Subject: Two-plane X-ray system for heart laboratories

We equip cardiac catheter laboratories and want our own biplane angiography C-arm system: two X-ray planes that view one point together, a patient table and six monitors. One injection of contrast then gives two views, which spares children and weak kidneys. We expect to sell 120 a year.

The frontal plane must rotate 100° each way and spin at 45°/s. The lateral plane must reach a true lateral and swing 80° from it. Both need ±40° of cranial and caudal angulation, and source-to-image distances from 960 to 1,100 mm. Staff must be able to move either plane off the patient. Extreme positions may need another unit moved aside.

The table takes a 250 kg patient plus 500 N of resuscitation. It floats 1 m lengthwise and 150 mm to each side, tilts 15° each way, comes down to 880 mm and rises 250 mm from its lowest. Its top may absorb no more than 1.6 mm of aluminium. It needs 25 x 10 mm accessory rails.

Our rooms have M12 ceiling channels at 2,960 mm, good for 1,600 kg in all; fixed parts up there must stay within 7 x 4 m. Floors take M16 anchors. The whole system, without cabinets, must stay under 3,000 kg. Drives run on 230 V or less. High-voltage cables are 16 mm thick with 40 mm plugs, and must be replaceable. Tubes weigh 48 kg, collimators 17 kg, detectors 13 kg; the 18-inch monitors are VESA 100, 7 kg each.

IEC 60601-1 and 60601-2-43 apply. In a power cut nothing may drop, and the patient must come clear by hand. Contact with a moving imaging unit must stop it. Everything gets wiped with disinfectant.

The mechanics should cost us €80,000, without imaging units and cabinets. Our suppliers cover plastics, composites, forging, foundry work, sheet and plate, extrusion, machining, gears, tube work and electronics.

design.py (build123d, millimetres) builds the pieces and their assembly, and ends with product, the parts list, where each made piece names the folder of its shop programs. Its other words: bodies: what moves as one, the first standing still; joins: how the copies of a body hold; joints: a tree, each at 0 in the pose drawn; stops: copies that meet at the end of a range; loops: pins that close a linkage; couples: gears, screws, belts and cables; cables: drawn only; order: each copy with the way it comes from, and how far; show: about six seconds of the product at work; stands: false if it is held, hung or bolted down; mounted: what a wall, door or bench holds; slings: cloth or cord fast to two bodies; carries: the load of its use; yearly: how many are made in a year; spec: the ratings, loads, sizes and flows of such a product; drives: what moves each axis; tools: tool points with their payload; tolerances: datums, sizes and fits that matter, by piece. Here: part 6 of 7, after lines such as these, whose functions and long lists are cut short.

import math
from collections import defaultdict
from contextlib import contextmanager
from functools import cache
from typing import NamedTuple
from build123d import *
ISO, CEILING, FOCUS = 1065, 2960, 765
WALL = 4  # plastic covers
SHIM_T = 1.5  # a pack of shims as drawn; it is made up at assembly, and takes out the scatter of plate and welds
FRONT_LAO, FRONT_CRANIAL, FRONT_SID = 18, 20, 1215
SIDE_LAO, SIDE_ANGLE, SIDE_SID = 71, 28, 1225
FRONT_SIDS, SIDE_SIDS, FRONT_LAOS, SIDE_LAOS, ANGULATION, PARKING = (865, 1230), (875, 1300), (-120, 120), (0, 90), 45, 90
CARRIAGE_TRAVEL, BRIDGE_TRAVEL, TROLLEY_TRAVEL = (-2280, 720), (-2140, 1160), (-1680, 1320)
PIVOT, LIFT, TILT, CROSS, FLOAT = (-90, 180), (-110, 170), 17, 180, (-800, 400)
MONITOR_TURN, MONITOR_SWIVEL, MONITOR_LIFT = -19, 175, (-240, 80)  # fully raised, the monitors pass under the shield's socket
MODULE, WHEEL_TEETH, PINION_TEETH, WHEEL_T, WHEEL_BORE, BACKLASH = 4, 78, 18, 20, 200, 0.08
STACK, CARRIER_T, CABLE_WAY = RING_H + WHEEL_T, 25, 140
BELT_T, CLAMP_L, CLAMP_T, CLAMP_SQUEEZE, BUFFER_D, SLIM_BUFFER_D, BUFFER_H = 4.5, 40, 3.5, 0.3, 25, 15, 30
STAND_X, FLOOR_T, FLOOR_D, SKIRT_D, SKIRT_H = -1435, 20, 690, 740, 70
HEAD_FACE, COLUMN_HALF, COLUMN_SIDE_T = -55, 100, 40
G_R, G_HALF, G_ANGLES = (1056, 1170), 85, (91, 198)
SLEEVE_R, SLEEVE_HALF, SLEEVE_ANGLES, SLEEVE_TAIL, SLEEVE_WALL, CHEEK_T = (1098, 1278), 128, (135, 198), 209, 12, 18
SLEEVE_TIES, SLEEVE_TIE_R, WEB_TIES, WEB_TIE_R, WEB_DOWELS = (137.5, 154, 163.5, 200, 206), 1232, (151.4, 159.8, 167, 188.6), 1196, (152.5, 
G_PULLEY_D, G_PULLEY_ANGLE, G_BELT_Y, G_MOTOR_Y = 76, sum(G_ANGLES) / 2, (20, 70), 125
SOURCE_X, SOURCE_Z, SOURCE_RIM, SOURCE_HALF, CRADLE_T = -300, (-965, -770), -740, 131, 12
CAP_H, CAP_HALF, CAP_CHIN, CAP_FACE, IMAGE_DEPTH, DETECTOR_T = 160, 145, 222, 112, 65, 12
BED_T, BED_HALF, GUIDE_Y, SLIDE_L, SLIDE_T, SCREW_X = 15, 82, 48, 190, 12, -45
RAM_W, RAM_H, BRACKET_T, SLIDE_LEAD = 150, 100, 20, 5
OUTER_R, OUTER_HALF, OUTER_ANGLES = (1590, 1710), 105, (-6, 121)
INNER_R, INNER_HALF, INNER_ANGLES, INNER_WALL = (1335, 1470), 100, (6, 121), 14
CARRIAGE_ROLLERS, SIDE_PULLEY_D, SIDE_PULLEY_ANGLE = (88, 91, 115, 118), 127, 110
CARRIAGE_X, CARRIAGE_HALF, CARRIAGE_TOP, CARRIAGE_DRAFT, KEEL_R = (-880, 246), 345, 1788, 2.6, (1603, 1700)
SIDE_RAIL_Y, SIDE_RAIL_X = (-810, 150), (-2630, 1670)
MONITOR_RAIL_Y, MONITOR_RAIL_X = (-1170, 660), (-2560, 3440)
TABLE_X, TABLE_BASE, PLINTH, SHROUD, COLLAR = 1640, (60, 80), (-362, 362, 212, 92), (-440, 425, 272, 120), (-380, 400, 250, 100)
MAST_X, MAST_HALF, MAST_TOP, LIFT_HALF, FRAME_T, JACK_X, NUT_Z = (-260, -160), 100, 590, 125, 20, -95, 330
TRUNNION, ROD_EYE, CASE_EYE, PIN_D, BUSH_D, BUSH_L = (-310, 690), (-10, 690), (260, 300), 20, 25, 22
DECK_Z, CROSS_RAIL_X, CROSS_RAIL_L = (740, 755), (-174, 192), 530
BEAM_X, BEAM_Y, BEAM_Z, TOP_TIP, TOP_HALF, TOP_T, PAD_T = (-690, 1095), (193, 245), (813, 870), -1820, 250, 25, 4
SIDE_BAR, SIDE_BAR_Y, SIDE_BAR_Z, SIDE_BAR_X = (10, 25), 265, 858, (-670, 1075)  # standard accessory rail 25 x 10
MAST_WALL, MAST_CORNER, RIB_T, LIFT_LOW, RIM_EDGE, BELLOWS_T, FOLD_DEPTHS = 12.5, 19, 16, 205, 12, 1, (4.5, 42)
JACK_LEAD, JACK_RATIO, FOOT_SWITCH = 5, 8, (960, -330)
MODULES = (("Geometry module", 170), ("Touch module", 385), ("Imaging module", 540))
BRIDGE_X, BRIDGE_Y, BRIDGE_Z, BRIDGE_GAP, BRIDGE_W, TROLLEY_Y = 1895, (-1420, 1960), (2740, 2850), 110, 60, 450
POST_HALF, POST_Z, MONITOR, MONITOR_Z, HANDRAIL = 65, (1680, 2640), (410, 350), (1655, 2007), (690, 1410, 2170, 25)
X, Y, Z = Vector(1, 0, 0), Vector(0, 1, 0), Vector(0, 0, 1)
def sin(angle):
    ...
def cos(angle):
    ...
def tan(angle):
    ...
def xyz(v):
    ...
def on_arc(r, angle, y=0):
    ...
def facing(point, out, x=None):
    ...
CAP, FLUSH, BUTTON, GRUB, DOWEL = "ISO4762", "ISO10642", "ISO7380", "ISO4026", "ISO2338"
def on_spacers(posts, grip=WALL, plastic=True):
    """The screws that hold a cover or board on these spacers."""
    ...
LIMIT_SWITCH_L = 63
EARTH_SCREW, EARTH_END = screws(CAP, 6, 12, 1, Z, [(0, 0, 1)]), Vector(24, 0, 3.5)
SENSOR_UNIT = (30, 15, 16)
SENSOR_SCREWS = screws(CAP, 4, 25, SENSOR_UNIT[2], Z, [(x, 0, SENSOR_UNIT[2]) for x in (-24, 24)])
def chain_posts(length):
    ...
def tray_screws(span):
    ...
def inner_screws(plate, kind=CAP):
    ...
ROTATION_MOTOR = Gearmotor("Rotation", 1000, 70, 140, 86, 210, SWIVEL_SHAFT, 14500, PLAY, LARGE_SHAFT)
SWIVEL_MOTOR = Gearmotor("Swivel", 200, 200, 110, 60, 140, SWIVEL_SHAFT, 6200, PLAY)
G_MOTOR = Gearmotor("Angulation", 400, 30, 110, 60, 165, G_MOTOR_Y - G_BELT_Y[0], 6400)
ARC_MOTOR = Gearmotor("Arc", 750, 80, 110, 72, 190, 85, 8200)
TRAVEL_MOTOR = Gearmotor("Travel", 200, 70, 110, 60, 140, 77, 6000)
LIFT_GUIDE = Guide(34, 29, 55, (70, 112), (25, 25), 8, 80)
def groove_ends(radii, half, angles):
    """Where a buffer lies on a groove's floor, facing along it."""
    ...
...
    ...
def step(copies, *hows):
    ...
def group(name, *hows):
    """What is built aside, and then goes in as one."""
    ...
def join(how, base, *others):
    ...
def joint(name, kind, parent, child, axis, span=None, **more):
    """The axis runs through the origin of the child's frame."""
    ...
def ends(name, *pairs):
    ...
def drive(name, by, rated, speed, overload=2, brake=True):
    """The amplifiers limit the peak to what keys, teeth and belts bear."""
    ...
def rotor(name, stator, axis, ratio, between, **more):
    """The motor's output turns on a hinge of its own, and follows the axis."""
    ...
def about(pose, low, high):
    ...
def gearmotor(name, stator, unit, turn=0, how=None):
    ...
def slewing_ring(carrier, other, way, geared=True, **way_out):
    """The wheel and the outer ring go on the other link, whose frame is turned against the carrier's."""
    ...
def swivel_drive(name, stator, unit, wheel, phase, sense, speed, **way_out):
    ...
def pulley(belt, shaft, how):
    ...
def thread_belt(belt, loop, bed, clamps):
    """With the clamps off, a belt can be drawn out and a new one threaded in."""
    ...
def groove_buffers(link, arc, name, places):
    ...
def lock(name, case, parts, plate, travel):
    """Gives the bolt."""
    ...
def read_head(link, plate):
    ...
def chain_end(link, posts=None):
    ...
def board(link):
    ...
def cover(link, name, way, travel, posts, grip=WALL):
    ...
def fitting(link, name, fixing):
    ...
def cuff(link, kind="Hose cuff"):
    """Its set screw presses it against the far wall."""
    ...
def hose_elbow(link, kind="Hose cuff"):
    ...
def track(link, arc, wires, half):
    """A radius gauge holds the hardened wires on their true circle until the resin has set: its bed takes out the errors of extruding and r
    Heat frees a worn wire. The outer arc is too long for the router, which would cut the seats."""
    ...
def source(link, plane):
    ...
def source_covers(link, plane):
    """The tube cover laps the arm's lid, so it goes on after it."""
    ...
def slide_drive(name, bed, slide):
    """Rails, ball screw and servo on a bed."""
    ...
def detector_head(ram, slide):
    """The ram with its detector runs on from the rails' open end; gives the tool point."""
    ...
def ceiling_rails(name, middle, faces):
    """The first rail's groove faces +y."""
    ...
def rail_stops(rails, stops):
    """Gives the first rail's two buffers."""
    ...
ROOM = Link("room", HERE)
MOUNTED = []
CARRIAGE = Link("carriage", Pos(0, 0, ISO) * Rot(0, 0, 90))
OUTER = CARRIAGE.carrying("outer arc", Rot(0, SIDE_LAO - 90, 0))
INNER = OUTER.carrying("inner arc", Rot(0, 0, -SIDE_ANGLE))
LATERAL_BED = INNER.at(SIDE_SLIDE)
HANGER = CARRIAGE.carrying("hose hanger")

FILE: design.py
def build_carriage():
    rails, copies = ceiling_rails("Carriage rail", SIDE_RAIL_MID, SIDE_RAIL_Y)
    MOUNTED.extend(copies)
    for rail, copy in zip(rails, copies):
        join("glue", copy, rail.put("Running strip", Y, 30))
    travel, arc = CARRIAGE.at(TRAVEL_MOTOR_AT), CARRIAGE.at(ARC_MOTOR_AT)
    with group("carriage", ROOM.move(X, SIDE_RAIL_X[1] + 800)):
        deck, motor_plate = CARRIAGE.put("Carriage deck", Z), CARRIAGE.put("Arc motor plate", -Z)
        cheeks = [CARRIAGE.put("Motor-side cheek", Y), CARRIAGE.put("Board-side cheek", -Y)]
        bars = [CARRIAGE.put("Near wheel bar", -X), CARRIAGE.put("Far wheel bar", X)]
        join("weld", deck, motor_plate, *cheeks, *bars)
        for bar in bars:
            join("weld", bar, *cheeks)
        CARRIAGE.fit(NEAR_WHEELS, FAR_WHEELS, SIDE_ROLLERS, SIDE_SWITCH)
        board(CARRIAGE.at(CARRIAGE_BOARD))
        fitting(CARRIAGE.at(CARRIAGE_EARTH), "Earth lug", EARTH_SCREW)
        travel_motor, shaft = gearmotor("lateral travel", travel, TRAVEL_MOTOR, how=CARRIAGE.path(X * 90, -Y * 200))
        travel.fit(TRAVEL_MOTOR.screws(), room=110, then=CARRIAGE.path(-Y * 300))
        travel_pulley = pulley(TRAVEL_BELT, shaft.at(Pos(0, 0, TRAVEL_MOTOR.shaft)), travel.move(Z, 60))
        CARRIAGE.fit(TRAVEL_BELT.idlers.on(TRAVEL_LOOP))
        arc_motor, shaft = gearmotor("lateral rotation", arc, ARC_MOTOR)
        arc.fit(ARC_MOTOR.screws(ARC_PLATE_T))
        arc_pulley = pulley(ARC_BELT, shaft.at(Pos(0, 0, ARC_MOTOR_Y + ARC_BELT.width / 2)), CARRIAGE.path(-Y * 70, -Z * 300))
        CARRIAGE.fit(ARC_BELT.idlers.on(ARC_LOOP), then=CARRIAGE.path(-Z * 300))
        with group("outer arc", OUTER.turn(-64), CARRIAGE.move(-Z, 100)):
            outer_arc = track(OUTER, "Outer arc", ("Outer arc inner wire", "Outer arc outer wire"), OUTER_HALF)
        arc_belt = thread_belt(ARC_BELT, CARRIAGE.at(ARC_LOOP), OUTER, ARC_CLAMPS)
        groove_buffers(OUTER, outer_arc, "Long groove buffer", groove_ends(OUTER_R, OUTER_HALF, OUTER_ANGLES))
        for place in CATCHES:
            fitting(CARRIAGE.at(place), "Arc catch", CATCH_SCREWS)
        for end in OUTER_ENDS:
            fitting(OUTER.at(end), "Outer end cap", NOSE_SCREWS)
        CARRIAGE.put("Festoon rod", Z)
        CARRIAGE.fit(FESTOON_SCREWS)
        CARRIAGE.put("Hose balancer", -Z)
        CARRIAGE.fit(HANGER_SCREW)
    with group("hose hanger", HANGER.move(-Z, 60)):
        HANGER.put("Hose hanger", -Z)
        cuff(HANGER.at(HANGER_CUFF))
    joint("hose drop", "cord", CARRIAGE, HANGER.at(Pos(*HANGER_EYE[:2], DECK_TOP - BALANCER_H)), -Z, (0, HANGER_DROP), holds_by="load")
    travel_belt = thread_belt(TRAVEL_BELT, CARRIAGE.at(TRAVEL_LOOP), rails[0], TRAVEL_CLAMPS)
    joint("lateral travel", "slide", ROOM, CARRIAGE, -Y, CARRIAGE_TRAVEL)
    ends("lateral travel", *[(bars[0], buffer) for buffer in rail_stops(rails, SIDE_STOPS)])
    rotor("lateral travel", travel, Z, 360 / (math.pi * TRAVEL_BELT.pulley), (travel_pulley, travel_belt), unit=True)
    drive("lateral travel", travel_motor, TRAVEL_MOTOR.torque / TRAVEL_BELT.pulley * 2000, 120, 1.1)
    ratio = (OUTER_R[1] + BELT_T) / (SIDE_PULLEY_D / 2)
    joint("lateral rotation", "hinge", CARRIAGE, OUTER, Y, about(SIDE_LAO, *SIDE_LAOS))
    rotor("lateral rotation", arc, Z, ratio, (arc_pulley, arc_belt), unit=True)
    drive("lateral rotation", arc_motor, ARC_MOTOR.torque * ratio, 8, 1.25)
    CARRIAGE.fit(PANEL_SPACERS)
    head_cover, = step([CARRIAGE.add("Carriage head cover")], CARRIAGE.path(Y * 280, -Z * 320))
    CARRIAGE.put("Carriage foot cover", -Y, CARRIAGE_HALF + 20)
    CARRIAGE.fit(CARRIAGE_COVER_SCREWS)
    CARRIAGE.put("Carriage panel", -X)
    join("snap", head_cover, CARRIAGE.put("Large grommet", -X, 12, facing((CARRIAGE_X[0] - 3, *PANEL_PORT), -X)))
    CARRIAGE.fit(PANEL_SCREWS)
    with group("hose clamp", CARRIAGE.move(-X, 60)):
        CARRIAGE.put("Hose clamp", -X)
        cuff(CARRIAGE.at(CLAMP_CUFF))
    CARRIAGE.fit(CLAMP_SCREWS)


def build_inner_arc():
    OUTER.put("Saddle", -Z)
    OUTER.fit(SADDLE_SCREWS)
    over_table = {"room": 200, "then": ROOM.path(X * 1000)}
    wheel = slewing_ring(INNER.at(DRUM_RING), OUTER.at(DRUM_RING), -Z, **over_table)
    with group("yoke", INNER.move(-Z, 120)):
        join("weld", INNER.put("Yoke plate", Z), *[INNER.put("Yoke cheek", -Z, place=Rot(0, 0, turn)) for turn in (0, 180)])
        fitting(INNER.at(YOKE_EARTH), "Earth lug", EARTH_SCREW)
        INNER.put("Hose bracket", -Z)
        INNER.fit(DRUM_BRACKET_SCREWS)
        cuff(INNER.at(DRUM_CUFF))
        INNER.fit(COLLAR_SPACERS)
    INNER.fit(inner_screws(CARRIER_T, FLUSH).on(DRUM_RING), **over_table)
    joint("lateral angulation", "hinge", OUTER, INNER, -Z, about(SIDE_ANGLE, -ANGULATION, ANGULATION))
    arc = INNER.put("Inner arc", -Z, 160)
    INNER.fit(YOKE_SCREWS)
    swivel_drive("lateral angulation", INNER.at(DRUM_MOTOR_AT), SWIVEL_MOTOR, wheel, SIDE_ANGLE + 90 * PINION_TEETH / WHEEL_TEETH, -1, 8, **over_table)
    for half in HALVES:
        side, way_out = INNER.at(half), OUTER.at(half).path(Y * 500)
        step([side.add("Drum collar")], {"path": side.path(Y * 28)["path"] + way_out["path"]})
        side.fit(one_side(on_spacers(COLLAR_SPACERS), 1), then=way_out)
    INNER.fit(PAN_SPACERS, **over_table)
    step([INNER.add("Drum pan")], {"path": INNER.path(-Z * 150)["path"] + over_table["then"]["path"]})
    INNER.fit(on_spacers(PAN_SPACERS))
    end = INNER.at(INNER_END)
    with group("tube leg", end.move(-Z, SPLICE_L + 10)):
        INNER.put("Tube leg", Y)
        fitting(end, "Lateral splice", splice_screws(SIDE_SPLICE))
        source(INNER.at(SIDE_SOURCE), "lateral")
        INNER.put("Tube leg lid", Y)
        INNER.fit(LEG_LID_SCREWS)
        source_covers(INNER.at(SIDE_SOURCE), "lateral")
        fitting(INNER.at(NEAR_HANDLE), "Handle", HANDLE_SCREWS)
    end.fit(SIDE_CROSS_SCREWS)
    dowel(end, SIDE_DOWELS, arc)
    with group("detector housing", INNER.move(on_arc(1, INNER_ANGLES[0] - 88), 130)):
        ram = slide_drive("lateral distance", LATERAL_BED, SIDE)
        step([INNER.add("Hanger plate", Pos(0, side * HANGER_PLATE_Y, 0)) for side in (-1, 1)], INNER.move(Z, 40))
        INNER.fit(SIDE_BED_SCREWS)
        tool = detector_head(ram, SIDE)
        for place in SIDE_TRIMS:
            fitting(INNER.at(place), "Trim weight", TRIM_SCREWS)
        INNER.put("Detector housing", Z, 330)
        INNER.fit(HOUSING_SCREWS)
        cover(INNER, "Detector tray", -Z, 120, TRAY_SPACERS)
    INNER.fit(HANGER_PLATE_SCREWS)
    fitting(INNER.at(FAR_HANDLE), "Handle", HANDLE_SCREWS)
    return tool


# Floor stand
COLUMN = Link("column", Pos(STAND_X, 0, 0))
SLEEVE = Link("sleeve", Pos(0, 0, ISO) * Rot(-FRONT_LAO, 0, 0))
G_ARM = SLEEVE.carrying("G-arm", Rot(0, -FRONT_CRANIAL, 0))
FRONTAL_BED = G_ARM.at(FRONT_SLIDE)
FAR_SIDE = Pos(0, 2 * COLUMN_HALF + COLUMN_SIDE_T, 0)


def build_column():
    floor = COLUMN.carrying(ROOM.body)
    MOUNTED.append(plate := floor.put("Stand floor plate", Z))
    fitting(floor, "Stand inlet", INLET_SCREWS)
    foot_wheel = slewing_ring(COLUMN.at(FOOT_RING), floor.at(FOOT_RING), -Z)
    floor.fit(SKIRT_SPACERS)
    with group("column frame", COLUMN.move(Z, 60)):
        foot, face = COLUMN.put("Column foot", Z), COLUMN.put("Column face", Z)
        sides = [COLUMN.put("Column side", -Y), COLUMN.put("Column side", Y, place=FAR_SIDE)]
        join("weld", foot, *sides)
        join("weld", face, *sides)
        join("weld", COLUMN.put("Column back", -X), foot, *sides)
        COLUMN.put("Earth lug", Z, 1200, STAND_EARTH)
        COLUMN.fit(EARTH_SCREW.on(STAND_EARTH), room=1200)
    COLUMN.fit(inner_screws(CARRIER_T).on(FOOT_RING), then=ROOM.path(X * 500, -Y * 600))
    joint("stand swivel", "hinge", ROOM, COLUMN, Z, (-PARKING, PARKING))
    lock("swivel lock", COLUMN.at(STAND_LOCK), ("Swivel lock", "Swivel bolt"), plate, 1200)
    swivel_drive("stand swivel", COLUMN.at(FOOT_MOTOR_AT), SWIVEL_MOTOR, foot_wheel, 0, -1, 12)
    board(COLUMN.at(STAND_BOARD))
    hub = SLEEVE.at(HUB_AT)
    with group("hub", COLUMN.move(X, 80)):
        dowel(SLEEVE, HUB_DOWELS, hub.put("Hub", Z))
        wheel = slewing_ring(COLUMN.at(HEAD_RING), hub, -Z)
    COLUMN.fit(inner_screws(CARRIER_T).on(HEAD_RING))
    joint("frontal rotation", "hinge", COLUMN, SLEEVE, -X, about(FRONT_LAO, *FRONT_LAOS))
    swivel_drive("frontal rotation", COLUMN.at(HEAD_MOTOR_AT), ROTATION_MOTOR, wheel, 180 * PINION_TEETH / WHEEL_TEETH - FRONT_LAO, 1, 55)
    for place in BACK_STAYS + FRONT_STAYS:
        fitting(COLUMN.at(place), "Cover stay", STAY_FOOT_SCREWS)
    hose_elbow(COLUMN.at(COLUMN_ELBOW), "Hose spout")
    cover(COLUMN, "Elbow filler", X, 60, FILLER_SPACERS)
    cover(COLUMN, "Column back cover", -X, 560, BACK_SPACERS)
    COLUMN.fit(FRONT_SPACERS, room=320)
    step([COLUMN.add("Column far cover")], COLUMN.path(X * 2, Y * 400))
    step([COLUMN.add("Column front cover")], COLUMN.path(X * 2, -Y * 100, X * 90, -Y * 300))
    COLUMN.fit(on_spacers(FRONT_SPACERS, WALL + 0.1), STAY_TIP_SCREW.on(*BACK_STAYS, *FRONT_STAYS))
    for half in HALVES:
        floor.at(half).put("Foot skirt", Y, SKIRT_D / 2)
    floor.fit(on_spacers(SKIRT_SPACERS))

def build_g_arm():
    with group("sleeve", SLEEVE.move(X, 60)):
        far_half = SLEEVE.put("Sleeve far half", Y)
        SLEEVE.fit(G_BELT.idlers.on(G_LOOP))
        for place in G_BELT.idlers.on(G_LOOP).places:
            SLEEVE.at(place * facing((0, 0, -CHEEK_T), -Z)).put("Idler nut", Z, 22)
        SLEEVE.put("Sleeve near half", -Y)
        SLEEVE.fit(TIE_SCREWS)
        dowel(SLEEVE, SLEEVE_DOWELS, far_half, room=SLEEVE_HALF)
        SLEEVE.fit(DOWEL_PLUGS, G_ROLLERS, G_SWITCH)
    SLEEVE.fit(HUB_SCREWS)
    with group("G arc", G_ARM.turn(-95), G_ARM.move(Z, 60)):
        arc = track(G_ARM, "G arc", ("G inner wire", "G outer wire"), G_HALF)
        join("glue", G_ARM.put("Sensor mat", -on_arc(1, 157)), arc, G_ARM.put("Sensor strip", -on_arc(1, 157)))
    fitting(G_ARM.at(G_TOP), "G end cap", end_screws(G_R, G_HALF))
    SLEEVE.fit(ROLLER_PLUGS)
    stator, ratio = SLEEVE.at(G_MOTOR_AT), (G_R[1] + BELT_T) / (G_PULLEY_D / 2)
    with group("angulation drive", stator.move(-Z, 120)):
        motor, shaft = gearmotor("frontal angulation", stator, G_MOTOR)
        wheel = pulley(G_BELT, shaft.at(Pos(0, 0, G_MOTOR.shaft)), stator.move(Z, 70))
    stator.fit(G_MOTOR.screws())
    belt = thread_belt(G_BELT, SLEEVE.at(G_LOOP), G_ARM, G_CLAMPS)
    cover(SLEEVE, "Motor pod", Y, 130, POD_SPACERS)
    hose_elbow(SLEEVE.at(NEAR_ELBOW))
    hose_elbow(SLEEVE.at(FAR_ELBOW))
    joint("frontal angulation", "hinge", SLEEVE, G_ARM, -Y, about(FRONT_CRANIAL, -ANGULATION, ANGULATION))
    rotor("frontal angulation", stator, Z, -ratio, (wheel, belt), unit=True)
    drive("frontal angulation", motor, G_MOTOR.torque * ratio, 18)
    end = G_ARM.at(G_END)
    with group("tube arm", end.move(-Z, SPLICE_L + 10)):
        arm, strip = G_ARM.put("Tube arm", Y), G_ARM.at(ARM_STRIP_AT)
        join("glue", strip.put("Arm mat", Z), arm, strip.put("Arm strip", Z))
        fitting(end, "Frontal splice", splice_screws(G_SPLICE))
        source(G_ARM, "frontal")
        G_ARM.put("Tube arm lid", Y)
        G_ARM.fit(ARM_LID_SCREWS)
        source_covers(G_ARM, "frontal")
        hose_elbow(G_ARM.at(ARM_ELBOW))
    end.fit(G_CROSS_SCREWS)
    dowel(end, G_DOWELS, arc)
    groove_buffers(G_ARM, arc, "Groove buffer", groove_ends(G_R, G_HALF, G_ANGLES))
    with group("frontal slide housing", G_ARM.move(-on_arc(1, 108), 60)):
        ram = slide_drive("frontal distance", FRONTAL_BED, FRONT)
        fitting(FRONTAL_BED.at(WAY_ENDS[1]), "Way end angle", WAY_END_SCREWS)
        with group("slide bracket", G_ARM.move(-X, 100)):
            join("weld", G_ARM.put("Slide shoe", Z), *[G_ARM.put("Slide gusset", -Z, place=Pos(0, side * GUSSET_Y, 0)) for side in (-1, 1)])
            for place in FRONT_TRIMS:
                step([G_ARM.add("Trim weight", place)], G_ARM.move(-X, 90))
            G_ARM.fit(TRIM_SCREWS.on(*FRONT_TRIMS))
            G_ARM.put("Collision sensor", X, 90, STRIP_SENSOR)
            G_ARM.fit(SENSOR_SCREWS.on(STRIP_SENSOR), then=G_ARM.path(X * 90))
        FRONTAL_BED.fit(FRONT_BED_SCREWS)
        tool = detector_head(ram, FRONT)
        plate = f"Slide plate-{len(PLACES['Slide plate'])}"
        fitting(FRONTAL_BED.at(WAY_ENDS[0]), "Way end plate", WAY_END_SCREWS)
        for name, way_cover in zip(("Way end plate", "Way end angle"), WAY_COVERS):
            join("glue", FRONTAL_BED.put(way_cover, Y, 2 * BED_HALF), f"{name}-1", plate)  # its cuffs hold by hook-and-loop tape
    G_ARM.fit(SHOE_SCREWS, room=100)
    G_ARM.put("Slide near cover", -Y, 100)
    G_ARM.put("Slide far cover", Y, 100)
    FRONTAL_BED.fit(SLIDE_COVER_SCREWS)
    for place in RAM_HANDLES:
        fitting(ram.at(place), "Handle", HANDLE_SCREWS)
    return tool


# Table
PEDESTAL = Link("pedestal", Pos(TABLE_X, 0, 0))
LIFT_FRAME, DECK, CROSS_SLIDE, TOP = (PEDESTAL.carrying(body) for body in ("lift frame", "deck", "cross carriage", "table top"))
ACTUATOR = PEDESTAL.carrying("actuator", ACTUATOR_AT)


def pin(link, centre, y, way):
    """Its head bears at y, and faces that way."""
    seat = link.at(facing((centre[0], y, centre[1]), way))
    seat.put("Pivot pin", Z, 50)
    seat.put("Pin washer", -Z, 15)
    seat.fit(PIN_SCREW)


def bush(link, eye, centre, y, way=Y):
    join("press", eye, link.put("Pivot bush", way, 30, facing((centre[0], y, centre[1]), Y)))


def build_pedestal():
    floor = PEDESTAL.carrying(ROOM.body)
    MOUNTED.append(plate := floor.put("Table floor plate", Z))
    floor_stop, = floor.fit(FLOOR_STOP)
    slewing_ring(PEDESTAL.at(TABLE_RING), floor.at(TABLE_RING), -Z, geared=False)
    join("glue", f"Ring outer-{len(PLACES['Ring outer'])}", floor.put("Pivot tape", Z, 40))
    with group("table base", PEDESTAL.move(Z, 60)):
        base, mast = PEDESTAL.put("Table base", Z), PEDESTAL.put("Mast", Z)
        ribs = [PEDESTAL.put("Mast rib", Z, place=Pos(0, shift, 0)) for shift in (0, -2 * MAST_HALF - RIB_T)]
        join("weld", base, mast, *ribs)
        join("weld", mast, *ribs)
        pivot_stops = PEDESTAL.fit(PIVOT_STOPS)
        PEDESTAL.put("Table inlet", -Z)
        PEDESTAL.fit(TABLE_INLET_SCREWS)
        read_head(PEDESTAL.at(PIVOT_HEAD), FRAME_T)
    PEDESTAL.fit(inner_screws(FRAME_T, FLUSH).on(TABLE_RING))
    bolt = lock("pivot lock", PEDESTAL.at(LOCK_AT), ("Pivot lock", "Lock bolt"), plate, 80)
    joint("table pivot", "hinge", ROOM, PEDESTAL, Z, PIVOT, holds_by=[bolt, plate])
    ends("table pivot", *[(stop, floor_stop) for stop in pivot_stops])
    fitting(PEDESTAL.at(TABLE_EARTH), "Earth lug", EARTH_SCREW)
    lower, = PEDESTAL.fit(LOWER_BUFFER)
    board(PEDESTAL.at(TABLE_BOARD))
    for at in MAST_RAILS:
        PEDESTAL.put("Large guide rail", -X, place=at)
    PEDESTAL.fit(LIFT_GUIDE.rail_screws(MAST_RAIL_L).on(*MAST_RAILS))
    jack = step([PEDESTAL.add("Lift jack"), PEDESTAL.carrying("table lift rotor").add("Lift screw")], PEDESTAL.move(Z, 60))
    PEDESTAL.fit(JACK_SCREWS)
    with group("lift frame", PEDESTAL.move(Z, 420)):
        back, nut_plate, tie, lug = LIFT_FRAME.put("Lift back", Z), LIFT_FRAME.put("Nut plate", Z), LIFT_FRAME.put("Lift tie", Z), LIFT_FRAME.put("Lower lug", Z, place=Pos(CASE_EYE[0], 0, CASE_EYE[1]))
        join("weld", tie, lug)
        bush(LIFT_FRAME, lug, CASE_EYE, 0)
        for side, shift in ((1, 0), (-1, -2 * LIFT_HALF - FRAME_T)):
            cheek = LIFT_FRAME.put("Lift side", side * Y, place=Pos(0, shift, 0))
            join("weld", cheek, back, nut_plate, tie)
            bush(LIFT_FRAME, cheek, TRUNNION, side * (LIFT_HALF + FRAME_T / 2), side * Y)
        step([LIFT_FRAME.add("Lift block", at) for at in LIFT_BLOCKS], PEDESTAL.move(X, 20))
        LIFT_FRAME.fit(LIFT_BLOCK_SCREWS)
        nut = LIFT_FRAME.put("Lift nut", -Z)
        upper = LIFT_FRAME.fit(JACK_NUT_SCREWS, UPPER_BUFFER)[-1]
    stop = PEDESTAL.put("Stop block", X, 30, LIFT_STOP)
    PEDESTAL.fit(STOP_SCREWS.on(LIFT_STOP))
    joint("table lift", "slide", PEDESTAL, LIFT_FRAME, Z, LIFT)
    ends("table lift", (tie, lower), (upper, stop))
    rotor("table lift", PEDESTAL.at(Pos(JACK_X, 0, 0)), Z, -360 / JACK_LEAD, (jack[1], nut), unit=True)
    drive("table lift", jack, JACK_FORCE, 30, 1.25)


def build_deck():
    rod = ACTUATOR.carrying("actuator rod")
    actuator = step([ACTUATOR.add("Tilt actuator"), rod.add("Tilt rod")], ACTUATOR.move(Z, 70))
    pin(ACTUATOR.at(ACTUATOR_AT.inverse()), CASE_EYE, PIN_GRIP / 2, Y)
    for half in HALVES:
        side = PEDESTAL.at(half)
        join("snap", side.put("Plinth", Y, PLINTH[2] + 20), side.put("Small grommet", X, 12, facing((PLINTH[1], *PLINTH_PORT), X)))
        side.fit(PLINTH_SCREWS)
    with group("deck", DECK.move(Z, 110)):
        deck, lug = DECK.put("Tilt deck", Z), DECK.put("Upper lug", -Z, place=Pos(ROD_EYE[0], 0, ROD_EYE[1]) * Rot(0, 180, 0))
        cheeks = [DECK.put("Tilt cheek", -Z, place=Pos(0, shift, 0)) for shift in (0, -2 * CHEEK_OUT - FRAME_T)]
        join("weld", deck, lug, *cheeks)
        join("weld", DECK.put("Plunger bracket", -Z), deck, cheeks[0])
        DECK.fit(LEVEL_PLUNGER)
        bush(DECK, lug, ROD_EYE, 0)
        join("snap", deck, DECK.put("Deck gland", Z, 25, Pos(GLAND_X, 0, DECK_Z[1])))
        join("glue", deck, DECK.put("Cross tape", Z, 10))
    for side in (-1, 1):
        DECK.put("Pivot shim", side * Y, 10, facing((TRUNNION[0], side * (CHEEK_OUT + FRAME_T), TRUNNION[1]), side * Y))
        pin(DECK, TRUNNION, side * (CHEEK_OUT + FRAME_T + SHIM_T), side * Y)
    pin(rod.at(ACTUATOR_AT.inverse()), ROD_EYE, PIN_GRIP / 2, Y)
    joint("table tilt", "hinge", LIFT_FRAME, DECK.at(Pos(TRUNNION[0], 0, TRUNNION[1])), Y, (-TILT, TILT))
    joint("actuator swing", "hinge", LIFT_FRAME, DECK.carrying(ACTUATOR.body, Pos(CASE_EYE[0], 0, CASE_EYE[1])), Y, (-12, 12))
    joint("actuator stroke", "slide", ACTUATOR, rod, Z, (round(stroke(TILT) - 3, 2), round(stroke(-TILT) + 3, 2)))
    ends("actuator stroke", actuator, actuator)
    drive("table tilt", actuator, TILT_FORCE / 1000 * tilt_lever(TILT), 2, 1.25)  # at its shortest lever
    LIFT_FRAME.fit(SHROUD_SPACERS)
    shroud = LIFT_FRAME.put("Shroud", Z, 600)
    LIFT_FRAME.fit(SHROUD_SCREWS)
    rim = LIFT_FRAME.put("Shroud rim", Z, 350, SLOPE_AT)
    bellows = LIFT_FRAME.put("Bellows", Z, 320)
    join("glue", rim, shroud)
    join("glue", bellows, rim, DECK.put("Tilt collar", Z, 90))  # its cuffs hold by hook-and-loop tape
    DECK.fit(COLLAR_SCREWS)
    for at in CROSS_RAILS:
        DECK.put("Cross rail", Z, 30, at)
    DECK.fit(CROSS_RAIL_SCREWS.on(*CROSS_RAILS), room=20)
    step([CROSS_SLIDE.add("Cross block", at) for at in CROSS_BLOCKS], DECK.move(Y, 360))
    with group("cross carriage", DECK.move(Z, 60)):
        join("weld", CROSS_SLIDE.put("Cross carriage", Z), *(bars := [CROSS_SLIDE.put("Roller bar", Z, place=Pos(0, shift, 0)) for shift in (0, FRAME_T - 2 * BAR_Y)]))
        for place in FLOAT_ROLLERS.places:
            CROSS_SLIDE.at(place * Pos(0, 0, -SHIM_T)).put("Roller shim", Z, 10)
        stop = CROSS_SLIDE.fit(FLOAT_ROLLERS, CROSS_STOP)[-1]
        brake = CROSS_SLIDE.put("Cross brake", -Z)
        CROSS_SLIDE.fit(CROSS_BRAKE_SCREWS)
        read_head(CROSS_SLIDE.at(CROSS_HEAD), CARRIAGE_T)
        cover(CROSS_SLIDE, "Cross apron", -Z, 70, APRON_SPACERS)
    CROSS_SLIDE.fit(CROSS_BLOCK_SCREWS)
    joint("table cross", "slide", DECK, CROSS_SLIDE, Y, (-CROSS, CROSS), holds_by=[brake, deck])
    ends("table cross", (stop, deck), (stop, deck))
    return bars[0]


def build_top(bar):
    motor = step([CROSS_SLIDE.add("Float gearmotor"), CROSS_SLIDE.carrying("table float rotor").add("Float pinion")], TOP.move(Z, 60))
    CROSS_SLIDE.fit(FLOAT_MOTOR_SCREWS)
    _, counter = step([CROSS_SLIDE.add("Float brake"), CROSS_SLIDE.carrying("float brake rotor").add("Brake pinion")], TOP.move(Z, 60))
    CROSS_SLIDE.fit(HOLD_SCREWS)
    chain_end(CROSS_SLIDE.at(FLOAT_DRIVER), chain_posts(DRIVER_POST))
    sides = [TOP, TOP.at(Pos(2 * BEAM_CENTRE, 0, 0) * Rot(0, 0, 180))]
    for k, side in enumerate(sides, 1):
        with group(f"top beam {k}", side.move(Y, 40)):
            join("weld", side.put("Top beam", Y), side.put("Top track", -Y, place=TRACK_AT))
    with group("table top", TOP.move(Z, 70)):
        top, rack = TOP.put("Table top", Z), TOP.put("Float rack", -Z)
        TOP.fit(RACK_SCREWS, TRAY_POSTS)
    TOP.fit(TOP_SCREWS)
    tray = TOP.at(FLOAT_TRAY)
    with group("float tray", TOP.move(X, BEAM_X[1] - BEAM_X[0] + 20)):
        tray.put("Float tray", Z)
        chain_end(tray.at(FLOAT_CHAIN))
    TOP.fit(TRAY_POST_SCREWS)
    found = []
    for end, at in zip(("foot", "head"), TOP_TIES):
        tie = TOP.at(at)
        with group(f"{end} tie", tie.move(X, 60)):
            plate = tie.put("Top tie", X)
            found.append(tie.fit(TOP_BUFFERS))
            if end == "foot":
                join("snap", plate, tie.put("Tie grommet", X, 20, facing((TIE_T, *TIE_PORT), X)))
                fitting(tie.at(TOP_EARTH), "Earth lug", EARTH_SCREW)
                tie.fit(RELEASE_KNOB)
        tie.fit(TOP_TIE_SCREWS)
    join("glue", top, TOP.put("Top pad", Z, 30))  # hook-and-loop tape
    for side in sides:
        step([side.add("Rail standoff", at) for at in one_side(BAR_SCREWS, 1).places], side.move(Y, 30))
        side.put("Accessory rail", Y)
    TOP.fit(BAR_SCREWS)
    joint("table float", "slide", CROSS_SLIDE, TOP, X, FLOAT)
    ends("table float", (found[0][1], bar), (found[1][0], bar))
    rotor("table float", CROSS_SLIDE.at(Pos(FLOAT_AXIS[0], 0, FLOAT_AXIS[1])), Y, 360 / (math.pi * FLOAT_PINION_D), (motor[1], rack))
    rotor("float brake", CROSS_SLIDE.at(Pos(HOLD_X, 0, FLOAT_AXIS[1])), Y, 360 / (math.pi * FLOAT_PINION_D), (counter, rack), drive="table float")
    drive("table float", motor, 200 / 314 * FLOAT_RATIO * 0.9 / FLOAT_PINION_D * 2000, 100)  # when the top is level, the clutch frees it for the hand
    for name, x in MODULES:
        seat = TOP.at(on_side_bar(x))
        step([seat.add(name), *([seat.add("Touch glass", SCREEN_AT)] if name == "Touch module" else [])], seat.move(X, SIDE_BAR_X[1] - x + 50))
        seat.fit(CLAW_SCREW, *([STOP_BUTTON] if name == "Geometry module" else []))
    arms = []
    for x in GUARD_X:
        seat = TOP.at(on_side_bar(x))
        arms.append(seat.put("Cable guard arm", X, SIDE_BAR_X[1] - x + 20))
        seat.fit(GUARD_SCREW)
    join("glue", TOP.at(on_side_bar(0)).put("Cable guard rod", X, 400), *arms)
    return {"on": top, "at": TOP.point(-TABLE_X + 700, 0, BEAM_Z[1] + TOP_T), "payload_kg": 250}


def build_foot_switch():
    floor = ROOM.at(Pos(*FOOT_SWITCH, 0))
    with group("foot switch", floor.move(Z, 60)):
        floor.put("Foot switch arch", Z)
        for at in HOODS:
            floor.put("Pedal hood", -Z, place=at)
        floor.fit(ARCH_SCREWS.on(*HOODS))
        floor.put("Foot switch sole", -Z)
        step([floor.add("Pedal", at) for at in PEDALS], floor.move(-Y, 130))
        floor.fit(HOOD_SCREWS.on(*HOODS), PEDAL_SCREWS.on(*PEDALS))


# Monitor suspension
BRIDGE = Link("bridge", Pos(BRIDGE_X, 0, 0))
TROLLEY = BRIDGE.carrying("trolley", Pos(0, TROLLEY_Y, 0))
POST = TROLLEY.carrying("monitor column", Rot(0, 0, MONITOR_TURN))
FRAME = POST.carrying("monitor frame")

def build_bridge():
    rails, copies = ceiling_rails("Monitor rail", MONITOR_RAIL_MID, MONITOR_RAIL_Y[::-1])
    MOUNTED.extend(copies)
    found, hangers, tray = [], [], rails[0].at(RAIL_TRAY)
    with group("rail tray", tray.move(Y, 40)):
        tray.put("Rail tray", Y)
        chain_end(tray.at(RAIL_CHAIN))
    tray.fit(tray_screws(RAIL_TRAY_X))
    with group("bridge", ROOM.move(X, MONITOR_RAIL_X[1] - BRIDGE_X + HANGER_HALF + 30)):
        with group("trolley", TROLLEY.move(Z, 60)):
            join("weld", TROLLEY.put("Trolley plate", Z), *(cheeks := [TROLLEY.put("Trolley cheek", Z, place=Rot(0, 0, turn)) for turn in (0, 180)]))
            for place in TRUNK_CLAMPS:
                fitting(TROLLEY.at(place), "Cable clamp", TRUNK_CLAMP_SCREWS)
            fixed = TROLLEY.fit(TROLLEY_WHEELS, TROLLEY_STOP)[-1]
            cross_drag, _ = TROLLEY.fit(TROLLEY_DRAG.on(*HALVES))
            slewing_ring(POST.at(TROLLEY_RING), TROLLEY.at(TROLLEY_RING), -Z, geared=False)
            fitting(TROLLEY.at(TROLLEY_EARTH), "Earth lug", EARTH_SCREW)
            guide = TROLLEY.at(GUIDE_AT)
            guide.fit(GUIDE_POSTS)
            join("snap", guide.put("Cable guide", Z), guide.put("Tie grommet", Z, 20, Pos(0, 0, TIE_T)))
            guide.fit(GUIDE_SCREWS)
        BRIDGE.put("Bridge head beam", -X)
        with group("foot beam", BRIDGE.move(X, 160)):
            beam, ring, tray = BRIDGE.put("Bridge foot beam", X), f"Ring outer-{len(PLACES['Ring outer'])}", BRIDGE.at(BRIDGE_TRAY)
            tray.put("Bridge tray", Y)
            tray.fit(tray_screws(BRIDGE_TRAY_X))
            chain_end(tray.at(BRIDGE_CHAIN))
            chain_end(BRIDGE.at(BRIDGE_DRIVER), chain_posts(DRIVER_POST))
            fitting(BRIDGE.at(BRIDGE_EARTH), "Earth lug", EARTH_SCREW)
        chain_end(TROLLEY.at(TROLLEY_DRIVER), TROLLEY_POSTS)
        for tie, hanger in zip(BRIDGE_TIES, HANGERS):
            BRIDGE.at(tie).put("Bridge tie", -Y)
            found.append(BRIDGE.at(tie).fit(BRIDGE_TIE_SCREWS, BRIDGE_BUFFERS)[-2:])
            hangers.append(BRIDGE.at(hanger).put("Bridge hanger", Z))
            travel_drag = BRIDGE.at(hanger).fit(HANGER_SCREWS, HANGER_WHEELS, HANGER_DRAG)[-1]
        with group("shield socket", BRIDGE.move(-X, 40)):
            BRIDGE.put("Shield hanger", X)
            step([BRIDGE.add("Shield socket"), BRIDGE.add("Socket cap")], BRIDGE.move(-X, 40))
            BRIDGE.fit(SOCKET_SCREWS)
        BRIDGE.fit(SHIELD_SCREWS, SHIELD_TOP_SCREWS)
        with group("monitor column", POST.move(-Z, 60)):
            join("snap", POST.put("Column head", Z), POST.put("Head grommet", Z, 26, Pos(0, TRUNK_Y, POST_Z[1] + FRAME_T)))
            turning, swivel_drag = POST.fit(SWIVEL_STOP, SWIVEL_DRAG)
            POST.put("Monitor column", -Z)
            hoist = step([POST.add("Hoist"), FRAME.add("Hoist rod")], POST.move(-Z, 780))
            POST.fit(POST_SCREWS, HOIST_SCREWS)
            fitting(POST.at(HEAD_EARTH), "Earth lug", EARTH_SCREW)
            join("snap", POST.put("Cable plate", -Z), POST.put("Tie grommet", -Z, 20, facing((0, TRUNK_Y, POST_Z[0] - TIE_T), -Z)))
            POST.fit(CABLE_PLATE_SCREWS)
        POST.fit(inner_screws(FRAME_T).on(TROLLEY_RING))
        build_monitors()
    joint("monitor travel", "slide", ROOM, BRIDGE, X, BRIDGE_TRAVEL, holds_by=[travel_drag, copies[0]])
    ends("monitor travel", *[(hangers[1], buffer) for buffer in rail_stops(rails, MONITOR_STOPS)])
    joint("monitor cross", "slide", BRIDGE, TROLLEY, Y, TROLLEY_TRAVEL, holds_by=[cross_drag, beam])
    ends("monitor cross", (cheeks[0], found[0][1]), (cheeks[0], found[1][0]))
    joint("monitor swivel", "hinge", TROLLEY, POST, Z, about(MONITOR_TURN, -MONITOR_SWIVEL, MONITOR_SWIVEL), holds_by=[swivel_drag, ring])
    ends("monitor swivel", (turning, fixed), (turning, fixed))
    joint("monitor lift", "slide", POST, FRAME, Z, MONITOR_LIFT)
    ends("monitor lift", hoist, hoist)
    drive("monitor lift", hoist, 2500, 20, 1)  # its brake is the friction of its screw


def build_monitors():
    with group("monitor frame", FRAME.move(-Z, 760)):
        FRAME.put("Frame cheek", X)
        for row in MONITOR_ROWS:
            FRAME.put("Monitor bar", -Y, place=row)
        FRAME.put("Frame left cheek", Y)
        FRAME.fit(MONITOR_BAR_SCREWS.on(*MONITOR_ROWS), FRAME_ROLLERS)
        FRAME.put("Handrail stay", -Y)
        FRAME.fit(STAY_SCREWS)
        FRAME.put("Handrail", -Y)
        FRAME.fit(HANDRAIL_SCREWS, STAY_END_SCREWS)
        FRAME.put("Lift keypad", -Y)
        FRAME.fit(KEYPAD_SCREWS)
        for place in [row * at for row in MONITOR_ROWS for at in MONITOR_PLACES]:
            seat = FRAME.at(place)
            with group(f"monitor {len(PLACES['Monitor']) + 1}", seat.move(-Y, 100)):
                seat.put("Monitor plate", Y)
                step([seat.add("Monitor"), seat.add("Monitor panel")], seat.move(-Y, 90))
                seat.fit(VESA_SCREWS)
            seat.fit(VESA_PLATE_SCREWS)
        FRAME.put("Frame neck cover", Z, 120)
        for half in HALVES:
            FRAME.at(half).put("Frame head cover", Z, 120)
        FRAME.fit(HEAD_COVER_SCREWS)
    for k, side in enumerate([POST.at(half) for half in HALVES], 1):
        with group(f"groove stop {k}", POST.path(-Z * 30, Y * 160)):
            join("glue", side.put("Groove stop", -Z), side.put("Groove buffer", Z, 30, COLUMN_BUFFER))
        side.fit(GROOVE_STOP_SCREWS, then=POST.path(Y * 200))
    FRAME.put("Frame floor", -Z, FRAME_FLOOR_Z + FRAME_T - FRAME_Z[0] + 10)
    FRAME.fit(FRAME_FLOOR_SCREWS, ROD_SCREW)
    FRAME.put("Junction box", -Z, 80)
    FRAME.fit(JUNCTION_SCREWS)


build_pedestal()
TOOLS = [build_top(build_deck())]
build_column()
TOOLS.append(build_g_arm())
build_carriage()
TOOLS.append(build_inner_arc())
build_foot_switch()
build_bridge()


# ---------------------------------------------------------------- hoses and cables
# Supplies come from the cabinets, through the floor boxes under the stand and the table, and through the ceiling. Each has its breaker there:
#   behind two safety contactors in series: 230 V three-phase servo bus, 25 A; 48 V servo bus, 25 A; 24 V monitor lift, 6 A; 24 V for all brakes, catches and locks, 12 A;
#   not switched: 24 V logic and sensors, 10 A; 230 V monitors, 6 A. A battery carries logic, brakes and servo buses for 30 minutes, to move the stands off the patient;
#   two generators of 125 kV and 100 kW, with stator supplies and oil coolers.
# Each servo has its amplifier in the cabinet, and one hybrid cable with its phases, earth and encoder:
#   stand swivel 200 W (3 A peak) and frontal rotation 1 kW (12 A): from the stand's floor box;
#   frontal angulation 400 W (6 A), frontal distance 100 W (6 A), tube, collimator and detector: through the column's hose, then the sleeve's;
#   lateral travel 200 W (2 A) and lateral rotation 750 W (6 A): from the ceiling hose at its clamp;
#   lateral angulation 200 W (3 A), lateral distance 100 W (6 A), tube, collimator and detector: from the ceiling hose at the drum;
#   table lift and tilt 750 W (6 A each), float 200 W (11 A) with its brake and clutch: from the table's floor box;
#   monitor lift 24 V 5 A: from the driver in the junction box, worked by the keypad; its switched supply has two cores of the monitors' cable.
# Each tube has two high-voltage cables, a stator cable with its earth and thermal switch, and a twin hose for the oil's flow and return.
# Column, carriage, yoke, table base, table top, bridge, trolley and monitor column have an earth wire on a screw of its own, on bare metal; the monitors' frame has its junction box's.
# The sleeve and the G-arm are earthed through the cables of the motor and the tube that they carry.
# A brake board in the column, the carriage and the table has a fuse and four 24 V 1 A outputs with flyback diodes; it also feeds its limit switch.
# It has a supply and a control cable from the cabinet. The table's outputs work the pivot lock and the brakes of lift, tilt (both) and cross float;
# the column's, the brakes of its three axes and the swivel lock; the carriage's, the brakes of its two axes and the two arc catches.
# The brakes beyond a hose have their pair in the motor's hybrid cable. In the column and the sleeve these and the small leads are one bundle
# The stop button's two channels hold the contactors: pressing it cuts every drive, sets the spring brakes and the catches, and frees the cross float.
# The knob at the top's foot end then opens the long float's clutch. The top runs free only if it is level: otherwise its holding brake, 24 V 0.5 A from the float's amplifier, stays on.
# Five collision sensors watch the two detector caps, the two pairs of tube covers and the strip in the G-arm. Each has four cores in the lead of the detector,
# collimator or slide servo that it is plugged into, and a safety input in the cabinet: an approach slows the stands, and a touch stops them.
# Read heads on the table's pivot and cross float, each with its own cable, and the absolute encoder on the long float's second pinion tell the controller where the top is;
# lift and tilt have their motors' encoders.
# The monitors are pushed by hand and yield to a push, so they have no position sensors.
# The control modules and the touch screen hang on one 24 V bus cable from the table's floor box; the foot switch has its own.

CABLES = []
HOSE, SHEATH, PALE, OIL, EARTH = "#8a8c8f rubber", "black rubber", "#c9c9c4 rubber", "#3a5f8a rubber", "#9bbf30 rubber"


def on(link, *points):
    return [(link.body, Vector(link.point(*p))) for p in points]


def cable(d, *runs, finish=SHEATH, radius=None):
    """Straight from corner to corner, with a bend in each."""
    corners = [c for run in runs for c in run]
    legs = [b[1] - a[1] for a, b in zip(corners, corners[1:])]
    wanted = [0, *[(radius or 4 * d) * tan(a.get_angle(b) / 2) for a, b in zip(legs, legs[1:])], 0]
    room = [min(1, leg.length / max(a + b, 1e-6)) for leg, a, b in zip(legs, wanted, wanted[1:])]
    through = [(*corners[0], legs[0])]
    for k, (body, p) in enumerate(corners[1:-1]):
        cut = wanted[k + 1] * min(room[k:k + 2])
        through += [(body, p - legs[k].normalized() * cut, legs[k]), (body, p + legs[k + 1].normalized() * cut, legs[k + 1])]
    through.append((*corners[-1], legs[-1]))
    kept = [a for a, b in zip(through, through[1:]) if (a[1] - b[1]).length > 1] + through[-1:]
    CABLES.append({"d": d, "finish": finish, "through": [[body, xyz(p), xyz(way.normalized())] for body, p, way in kept]})


def hose(*runs):  # a corrugated hose, drawn smooth and without the leads in it
    cable(HOSE_D, *runs, finish=HOSE, radius=320)


def mouth(elbow, run):
    return on(elbow, (ELBOW_STEP + 2, 0, ELBOW_OUT), (run, 0, ELBOW_OUT))


def port(elbow, depth, x=0, y=0):
    """Out of the hose, round the elbow's corner and into the link."""
    level = ELBOW_OUT + 2 - 0.8 * x
    return on(elbow, (ELBOW_STEP + 6, y, level), (x, y, level), (x, y, -depth))


def plug(stator, unit, run=50):
    return on(stator, unit.plug - X * run, unit.plug)


def angled_plug(stator, unit):
    return on(stator, unit.plug + (6, 0, -65), unit.plug + (6, 0, -11))


def socket(seat, at, rise=24):
    return on(seat, (*at, SOCKET_TOP), (*at, SOCKET_TOP + rise))


def switch(link, sensor):
    tail = LIMIT_SWITCH_L - sensor.length
    return on(link.at(sensor.places[0]), (0, 0, tail + 24), (0, 0, tail))


def earth_lug(seat):
    return on(seat, EARTH_END + X * 25, EARTH_END)


def source_leads(link, *runs):
    """Two for the high voltage, the oil's twin hose, the stator's and the collimator's."""
    for run, (z, y), (d, aside, end, finish) in zip(runs, [*SOURCE_PORTS, SOURCE_PORTS[-1]], ((16, 0, -222, PALE), (16, 0, -222, PALE), (14, 0, -200, OIL), (7, 5, -200, SHEATH), (8, -5, -270, SHEATH))):
        y, z = y + aside, z + SOURCE_MID
        onward = [(-215, 0, -783), (-150, 0, -783), (-150, 0, -700), (-95, 0, -700)] if run is runs[-1] else []
        cable(d, run, on(link, (SOURCE_X - 110, y, SOURCE_MID + 25 + (z - SOURCE_MID) / 2), (SOURCE_X - 50, y, z), (end, y, z), *onward), finish=finish)


def sensor_leads(source, ram, slide):
    """From each collision sensor to its electrodes, and to the unit whose lead it shares."""
    _, half, height = SENSOR_UNIT
    (x, _, z), head, (_, y, level) = SOURCE_SENSOR.position + Z * height / 2, ram.at(DETECTOR_AT[slide]), CAP_SENSOR.position - Z * height / 2
    cable(2, on(source, (x + half, 10, z), (SOURCE_WAIST[1] - WALL - 2.5, 10, z)))
    cable(2, on(source, (x + half, 0, z), (*ELECTRODE_PORT, z), (*ELECTRODE_PORT, PORT_Z - 18), (ELECTRODE_PORT[0], SOURCE_HALF - WALL - 1, PORT_Z - 18)))
    cable(4, on(source, (x - half, 0, z + 4), (95, 0, z + 10)))
    cable(2, on(head, (0, y - half, level), (0, WALL + 1 - CAP_CHIN, level)))
    cable(4, on(head, (0, y + half, level), (0, -112, level)))


def detector_lead(bed, ram, slide):
    """From the fixed clip it rolls behind the bed in a chain's bight, which follows the ram at half its speed. The links aren't drawn."""
    (x, y, z), (side, level) = (slide.clip * Pos(CLIP_LOOP[0], 0, CLIP_LOOP[1])).position, RAM_INLET
    bight = (slide.place + slide.travel) / 2 + level + 2 * CHAIN_R
    return (on(bed, (x, y, z - 50), (x, y, bight), (CHAIN_X, side, bight))
            + on(ram, (CHAIN_X, side, level), (RAM_X + 68, side, level), (RAM_X + 68, 0, slide.ram[0] - DETECTOR_T)))


def servo_lead(bed, slide):
    return on(bed.at(slide.servo), (SCREW_X - 60, 0, BRACKET_T + 76), (SCREW_X - 19, 0, BRACKET_T + 76))


def wire_floor_stand():
    box, side, seat = COLUMN.carrying(ROOM.body), COLUMN.at(COLUMN_ELBOW), COLUMN.at(STAND_BOARD)
    near, far, arm = SLEEVE.at(NEAR_ELBOW), SLEEVE.at(FAR_ELBOW), G_ARM.at(ARM_ELBOW)
    hose(mouth(side, 275), on(COLUMN, (-190, -330, 175), (240, -335, 175)), mouth(near, 420)[::-1])
    hose(mouth(far, 230), on(SLEEVE.at(SLEEVE.frame.inverse()), (-1120, 260, 190), (-1080, 520, 36), (-740, 520, 36), (-520, 260, 160)),
         on(arm, *[(x, 0, ELBOW_OUT) for x in (330, ELBOW_L - 15, ELBOW_STEP + 2)]))  # long enough for the whole angulation
    for d, (u, v), x, y, finish in ((16, (-7, -10), -42, -30, PALE), (16, (-7, 10), -52, -10, PALE), (14, (9, -7.2), -24, -44, SHEATH), (14, (9, 7.2), -26, -20, OIL)):
        cable(d, on(box, (x, y, 0)), on(COLUMN, (x, y, 170), (-168 + v, -53 - u / 3, 400 - 4 * u)), port(side, 87 - u / 3, u, v)[::-1], finish=finish)
        cable(d, port(near, 100 - 2 * v + u, u, v), on(SLEEVE, on_arc(1215, 180, 2 * v - u), on_arc(1226, 189, 2 * v + 10 - u)), port(far, 75 + 2 * v + u, -u, v)[::-1], finish=finish)
    cable(5, on(box, (-52, 12, 0)), on(COLUMN, (-52, 12, 140), (-100, -62, 140)), earth_lug(COLUMN.at(STAND_EARTH)), finish=EARTH)
    cable(10, on(box, (-45, 28, 0)), on(COLUMN, (-45, 28, 305), (-145, 0, 305), (-145, 14, 167)), plug(COLUMN.at(FOOT_MOTOR_AT), SWIVEL_MOTOR, 20), radius=50)  # its loop takes the swivel
    cable(12, on(box, (5, -55, 0)), on(COLUMN, (5, -55, 230), (-110, -10, 300), (-159, 0, 420)), plug(COLUMN.at(HEAD_MOTOR_AT), ROTATION_MOTOR, 70))
    cable(6, socket(seat, SUPPLY_SOCKET, 32), on(COLUMN, (-190, 49, 290), (-12, 55, 215)), on(box, (-12, 55, 0)))
    cable(6, socket(seat, CONTROL_SOCKET, 42), on(COLUMN, (-123, 40, 305), (8, 50, 240)), on(box, (8, 50, 0)))
    cable(4, socket(seat, BRAKE_SOCKETS[0], 18), on(COLUMN, (-172, 66, 270), (64, 70, 250), (64, 66, 167), (64, SWIVEL_MOTOR.motor / 2, 167)))
    cable(4, socket(seat, BRAKE_SOCKETS[1], 18), on(COLUMN, (-159, 68, 660), (-159, ROTATION_MOTOR.motor / 2, 660)))
    cable(4, socket(seat, BRAKE_SOCKETS[2]), on(COLUMN, (-136, -70, 400), (-138, -70, 700)), port(side, 70, 6, 20)[::-1])
    cable(4, socket(seat, BRAKE_SOCKETS[3]), on(COLUMN, (-121, 20, 330), (-STAND_LOCK_R, 0, 230)), on(COLUMN.at(STAND_LOCK), (0, 0, 70)))
    cable(4, socket(seat, SWITCH_SOCKET), on(COLUMN, (-100, -78, 440), (-183, -78, 700)), port(side, 62, 6, -20)[::-1])
    pod = SLEEVE.at(Pos(POD_PORT[0], 0, POD_PORT[1]))
    between_ties = lambda y: on(SLEEVE, on_arc(1226, WEB_TIES[2] - 0.5, y - 30), on_arc(1200, SLEEVE_TIES[2], y - 10), on_arc(1226, WEB_TIES[1] + 0.5, y + 10))
    cable(8, port(near, 70, -18, 0), between_ties(0), on(pod, (-2, 40, -2), (-2, G_MOTOR_Y - G_MOTOR.plug.Z, -2)), plug(SLEEVE.at(G_MOTOR_AT), G_MOTOR)[1:])
    cable(4, port(near, 60, -17, -8), between_ties(-8), on(pod, (4, 30, 5), (4, 143, 5)), on(SLEEVE, on_arc(1166, G_LIMIT[1] + 2.7, 143), on_arc(1166, G_LIMIT[1] + 2.3, 174)), switch(SLEEVE, G_SWITCH))
    in_arm = lambda u, v, depth, y, z=0: port(arm, G_HALF + depth, u, v) + on(G_ARM, (-720, y, z - 643), (-520, y, z - 765))
    source_leads(G_ARM, in_arm(0, -9, 26, -26), in_arm(0, 9, -26, 26), in_arm(-15, 0, 0, 0, -14), in_arm(14, 8, -8, 5, 14), in_arm(14, -8, 8, -5, 14))
    up_the_arc = lambda y: on(G_ARM, (-985, y, -412)) + on(G_ARM.at(G_END), (0, y, -50), (0, y, SPLICE_L + 30)) + on(G_ARM, *[on_arc(1110, a, y) for a in (178, 163, 148, 133, 120)], on_arc(1110, 114.2, y), on_arc(1030, 114.2, y))
    cable(8, port(arm, G_HALF + 5, -14, -13), up_the_arc(-5), on(G_ARM, (-400, -5, 890)), servo_lead(FRONTAL_BED, FRONT))
    ram = FRONTAL_BED.carrying("frontal detector", Pos(0, 0, FRONT.place))
    cable(9, port(arm, G_HALF - 5, -14, 13), up_the_arc(5), on(FRONTAL_BED, (-184, -42, 400), (-171, -42, FRONT.anchor[2] - 50)), detector_lead(FRONTAL_BED, ram, FRONT))
    sensor_leads(G_ARM, ram, FRONT)
    x, y, z = STRIP_SENSOR.position
    cable(4, on(G_ARM, (x - SENSOR_UNIT[1], y - 8, z + 22), (-380, 40, z + 22), on_arc(1030, 113.5, 30), on_arc(G_R[0] - 3, 114.6, 30), on_arc(G_R[0] - 3, STRIP_ANGLES[0], 30)))  # the electrode's core inside the guard's screen, and the mat's pair
    a, run = ARM_KINK / 2, ARM_STRIP_LEGS[0]
    cable(4, on(G_ARM, on_arc(G_R[0] - 3, G_ANGLES[1], 30)), on(G_ARM.at(ARM_STRIP_AT), (-run * cos(a), 30, run * sin(a) + 3)))  # from strip to strip
    cable(4, on(G_ARM, (x + 10, y - SENSOR_UNIT[2], z + 10), (x + 10, 19, z + 25)))


HOSE_END = DRUM_CUFF.position.Y - CUFF_L

def wire_lateral_stand():
    (x, z), eye, seat = CLAMP_AT, HANGER.at(Pos(HANGER_EYE)), CARRIAGE.at(CARRIAGE_BOARD)
    runner = Link(CARRIAGE.body, HERE)  # the hose comes down from a runner in the building's ceiling duct, which follows the carriage and, like the cabinets, is left out
    hose(on(runner, (-720, -1330, CEILING + 90), (-400, -1320, 2755), (-80, -1270, 2750)), on(CARRIAGE, (x, 70, z), (x, CLAMP_Y[1] - 10, z), (x + 10, 705, z), (x - 30, 715, 1020), (x + 340, 660, 1020)),
         on(eye, (-200, -40, 0), (-25, 0, 0), (25, 0, 0), (260, 30, 0)), on(HANGER, (-170, 780, 980)), on(INNER, (0, 480, DRUM_PORT[1]), (0, HOSE_END, DRUM_PORT[1])))
    cable(2, on(CARRIAGE, (*HANGER_EYE[:2], DECK_TOP - BALANCER_H)), on(eye, (0, 0, HANGER_LUG)), finish="steel")
    y, level = PANEL_PORT
    inward = lambda dy, dz: on(CARRIAGE, (x + 25, y + dy, level + dz), (-720, y + dy, level + dz))
    over_the_arc = lambda s: on(CARRIAGE, (s - 660, 185, 1762 + s), (s - 660, 90, 1762 + s), (s - 720, 60, 1790 + s), (s - 720, -60, 1790 + s), (s - 450, -60, 1790 + s), (s - 450, -60, 1740 - s), (s - 450, -190, 1740 - s))
    cable(10, inward(4.8, 0), on(CARRIAGE, (-560, 215, 1720)), angled_plug(CARRIAGE.at(ARC_MOTOR_AT), ARC_MOTOR))
    cable(8, inward(-5, 0), over_the_arc(0), on(CARRIAGE, (-600, -190, 1520)), plug(CARRIAGE.at(TRAVEL_MOTOR_AT), TRAVEL_MOTOR, 40))
    cable(5, inward(-1, 7), over_the_arc(5), socket(seat, SUPPLY_SOCKET, 41)[::-1])
    cable(5, inward(-1, -7), over_the_arc(-5), socket(seat, CONTROL_SOCKET, 50)[::-1])
    cable(4, inward(4, 7.3), over_the_arc(9)[:-1], on(CARRIAGE, (-441, -160, 1731), (-490, -160, 1740)), earth_lug(CARRIAGE.at(CARRIAGE_EARTH)), finish=EARTH)
    cable(4, socket(seat, BRAKE_SOCKETS[0]), on(CARRIAGE, (-640, -182, 1614), (-693, -182, 1614)))
    cable(4, socket(seat, BRAKE_SOCKETS[1], 34), over_the_arc(-8.5)[::-1], on(CARRIAGE, (-441, 200, 1732), (-441, 163, 1732)))
    cable(4, socket(seat, SWITCH_SOCKET, 30), switch(CARRIAGE, SIDE_SWITCH))
    near, far = (on(CARRIAGE.at(place), (0, 0, CATCH_H + 24), (0, 0, CATCH_H)) for place in CATCHES)
    cable(4, socket(seat, BRAKE_SOCKETS[2], 50), near)
    cable(4, socket(seat, BRAKE_SOCKETS[3], 42), over_the_arc(-12)[::-1], on(CARRIAGE, (-600, 215, 1690)), far)
    from_hose = lambda u, v, run=25: on(INNER, (u, HOSE_END, DRUM_PORT[1] + v), (u, HOSE_END - run, DRUM_PORT[1] + v))
    into_arc = lambda x, z, y: from_hose(x * 0.6, (z - 1400) * 1.2) + on(INNER, (x, 135, z), (x, y, z))
    to_tube = lambda at, u, y: into_arc(*at, y) + on(INNER, on_arc(at[1] + u / 2, 100, y), on_arc(1402 + u, 110, y)) + on(INNER.at(INNER_END), (u, y, SPLICE_L + 50), (u, y, -70)) + on(INNER, (-860 - u, y, 1080))
    source_leads(INNER.at(SIDE_SOURCE), *[to_tube(at, u, y) for at, u, y in (((36, 1393), 0, -28), ((-36, 1393), 0, 28), ((-12, 1398), 28, 0), ((-22, 1414), -28, 5), ((-35, 1412), -28, -5))])
    far_end = lambda at, y: into_arc(*at, y) + on(INNER, *[on_arc(1402, a, y) for a in (78, 62, 46, 30, 14)])
    cable(8, far_end((14, 1398), -8), on(INNER, (1405, -8, 130), (1480, -8, 130)), on(LATERAL_BED, (SCREW_X - 60, 0, SIDE.length + 45)), servo_lead(LATERAL_BED, SIDE))
    ram = LATERAL_BED.carrying("lateral detector", Pos(0, 0, SIDE.place))
    cable(9, far_end((26, 1414), 10), on(INNER, (1405, 10, 130), (1510, 10, 130)), on(LATERAL_BED, (-121, 32, SIDE.length + 75), (-121, 32, SIDE.anchor[2] - 50)), detector_lead(LATERAL_BED, ram, SIDE))
    sensor_leads(INNER.at(SIDE_SOURCE), ram, SIDE)
    cable(8, from_hose(-8, -25, 40), on(INNER, (-10, 150, 1310), (-10, -125, 1310), (-235, -125, 1340)), plug(INNER.at(DRUM_MOTOR_AT), SWIVEL_MOTOR, 45))
    cable(4, from_hose(8, 26, 60), on(INNER, (20, 170, YOKE_Z - EARTH_END.Z)), earth_lug(INNER.at(YOKE_EARTH))[1:], finish=EARTH)
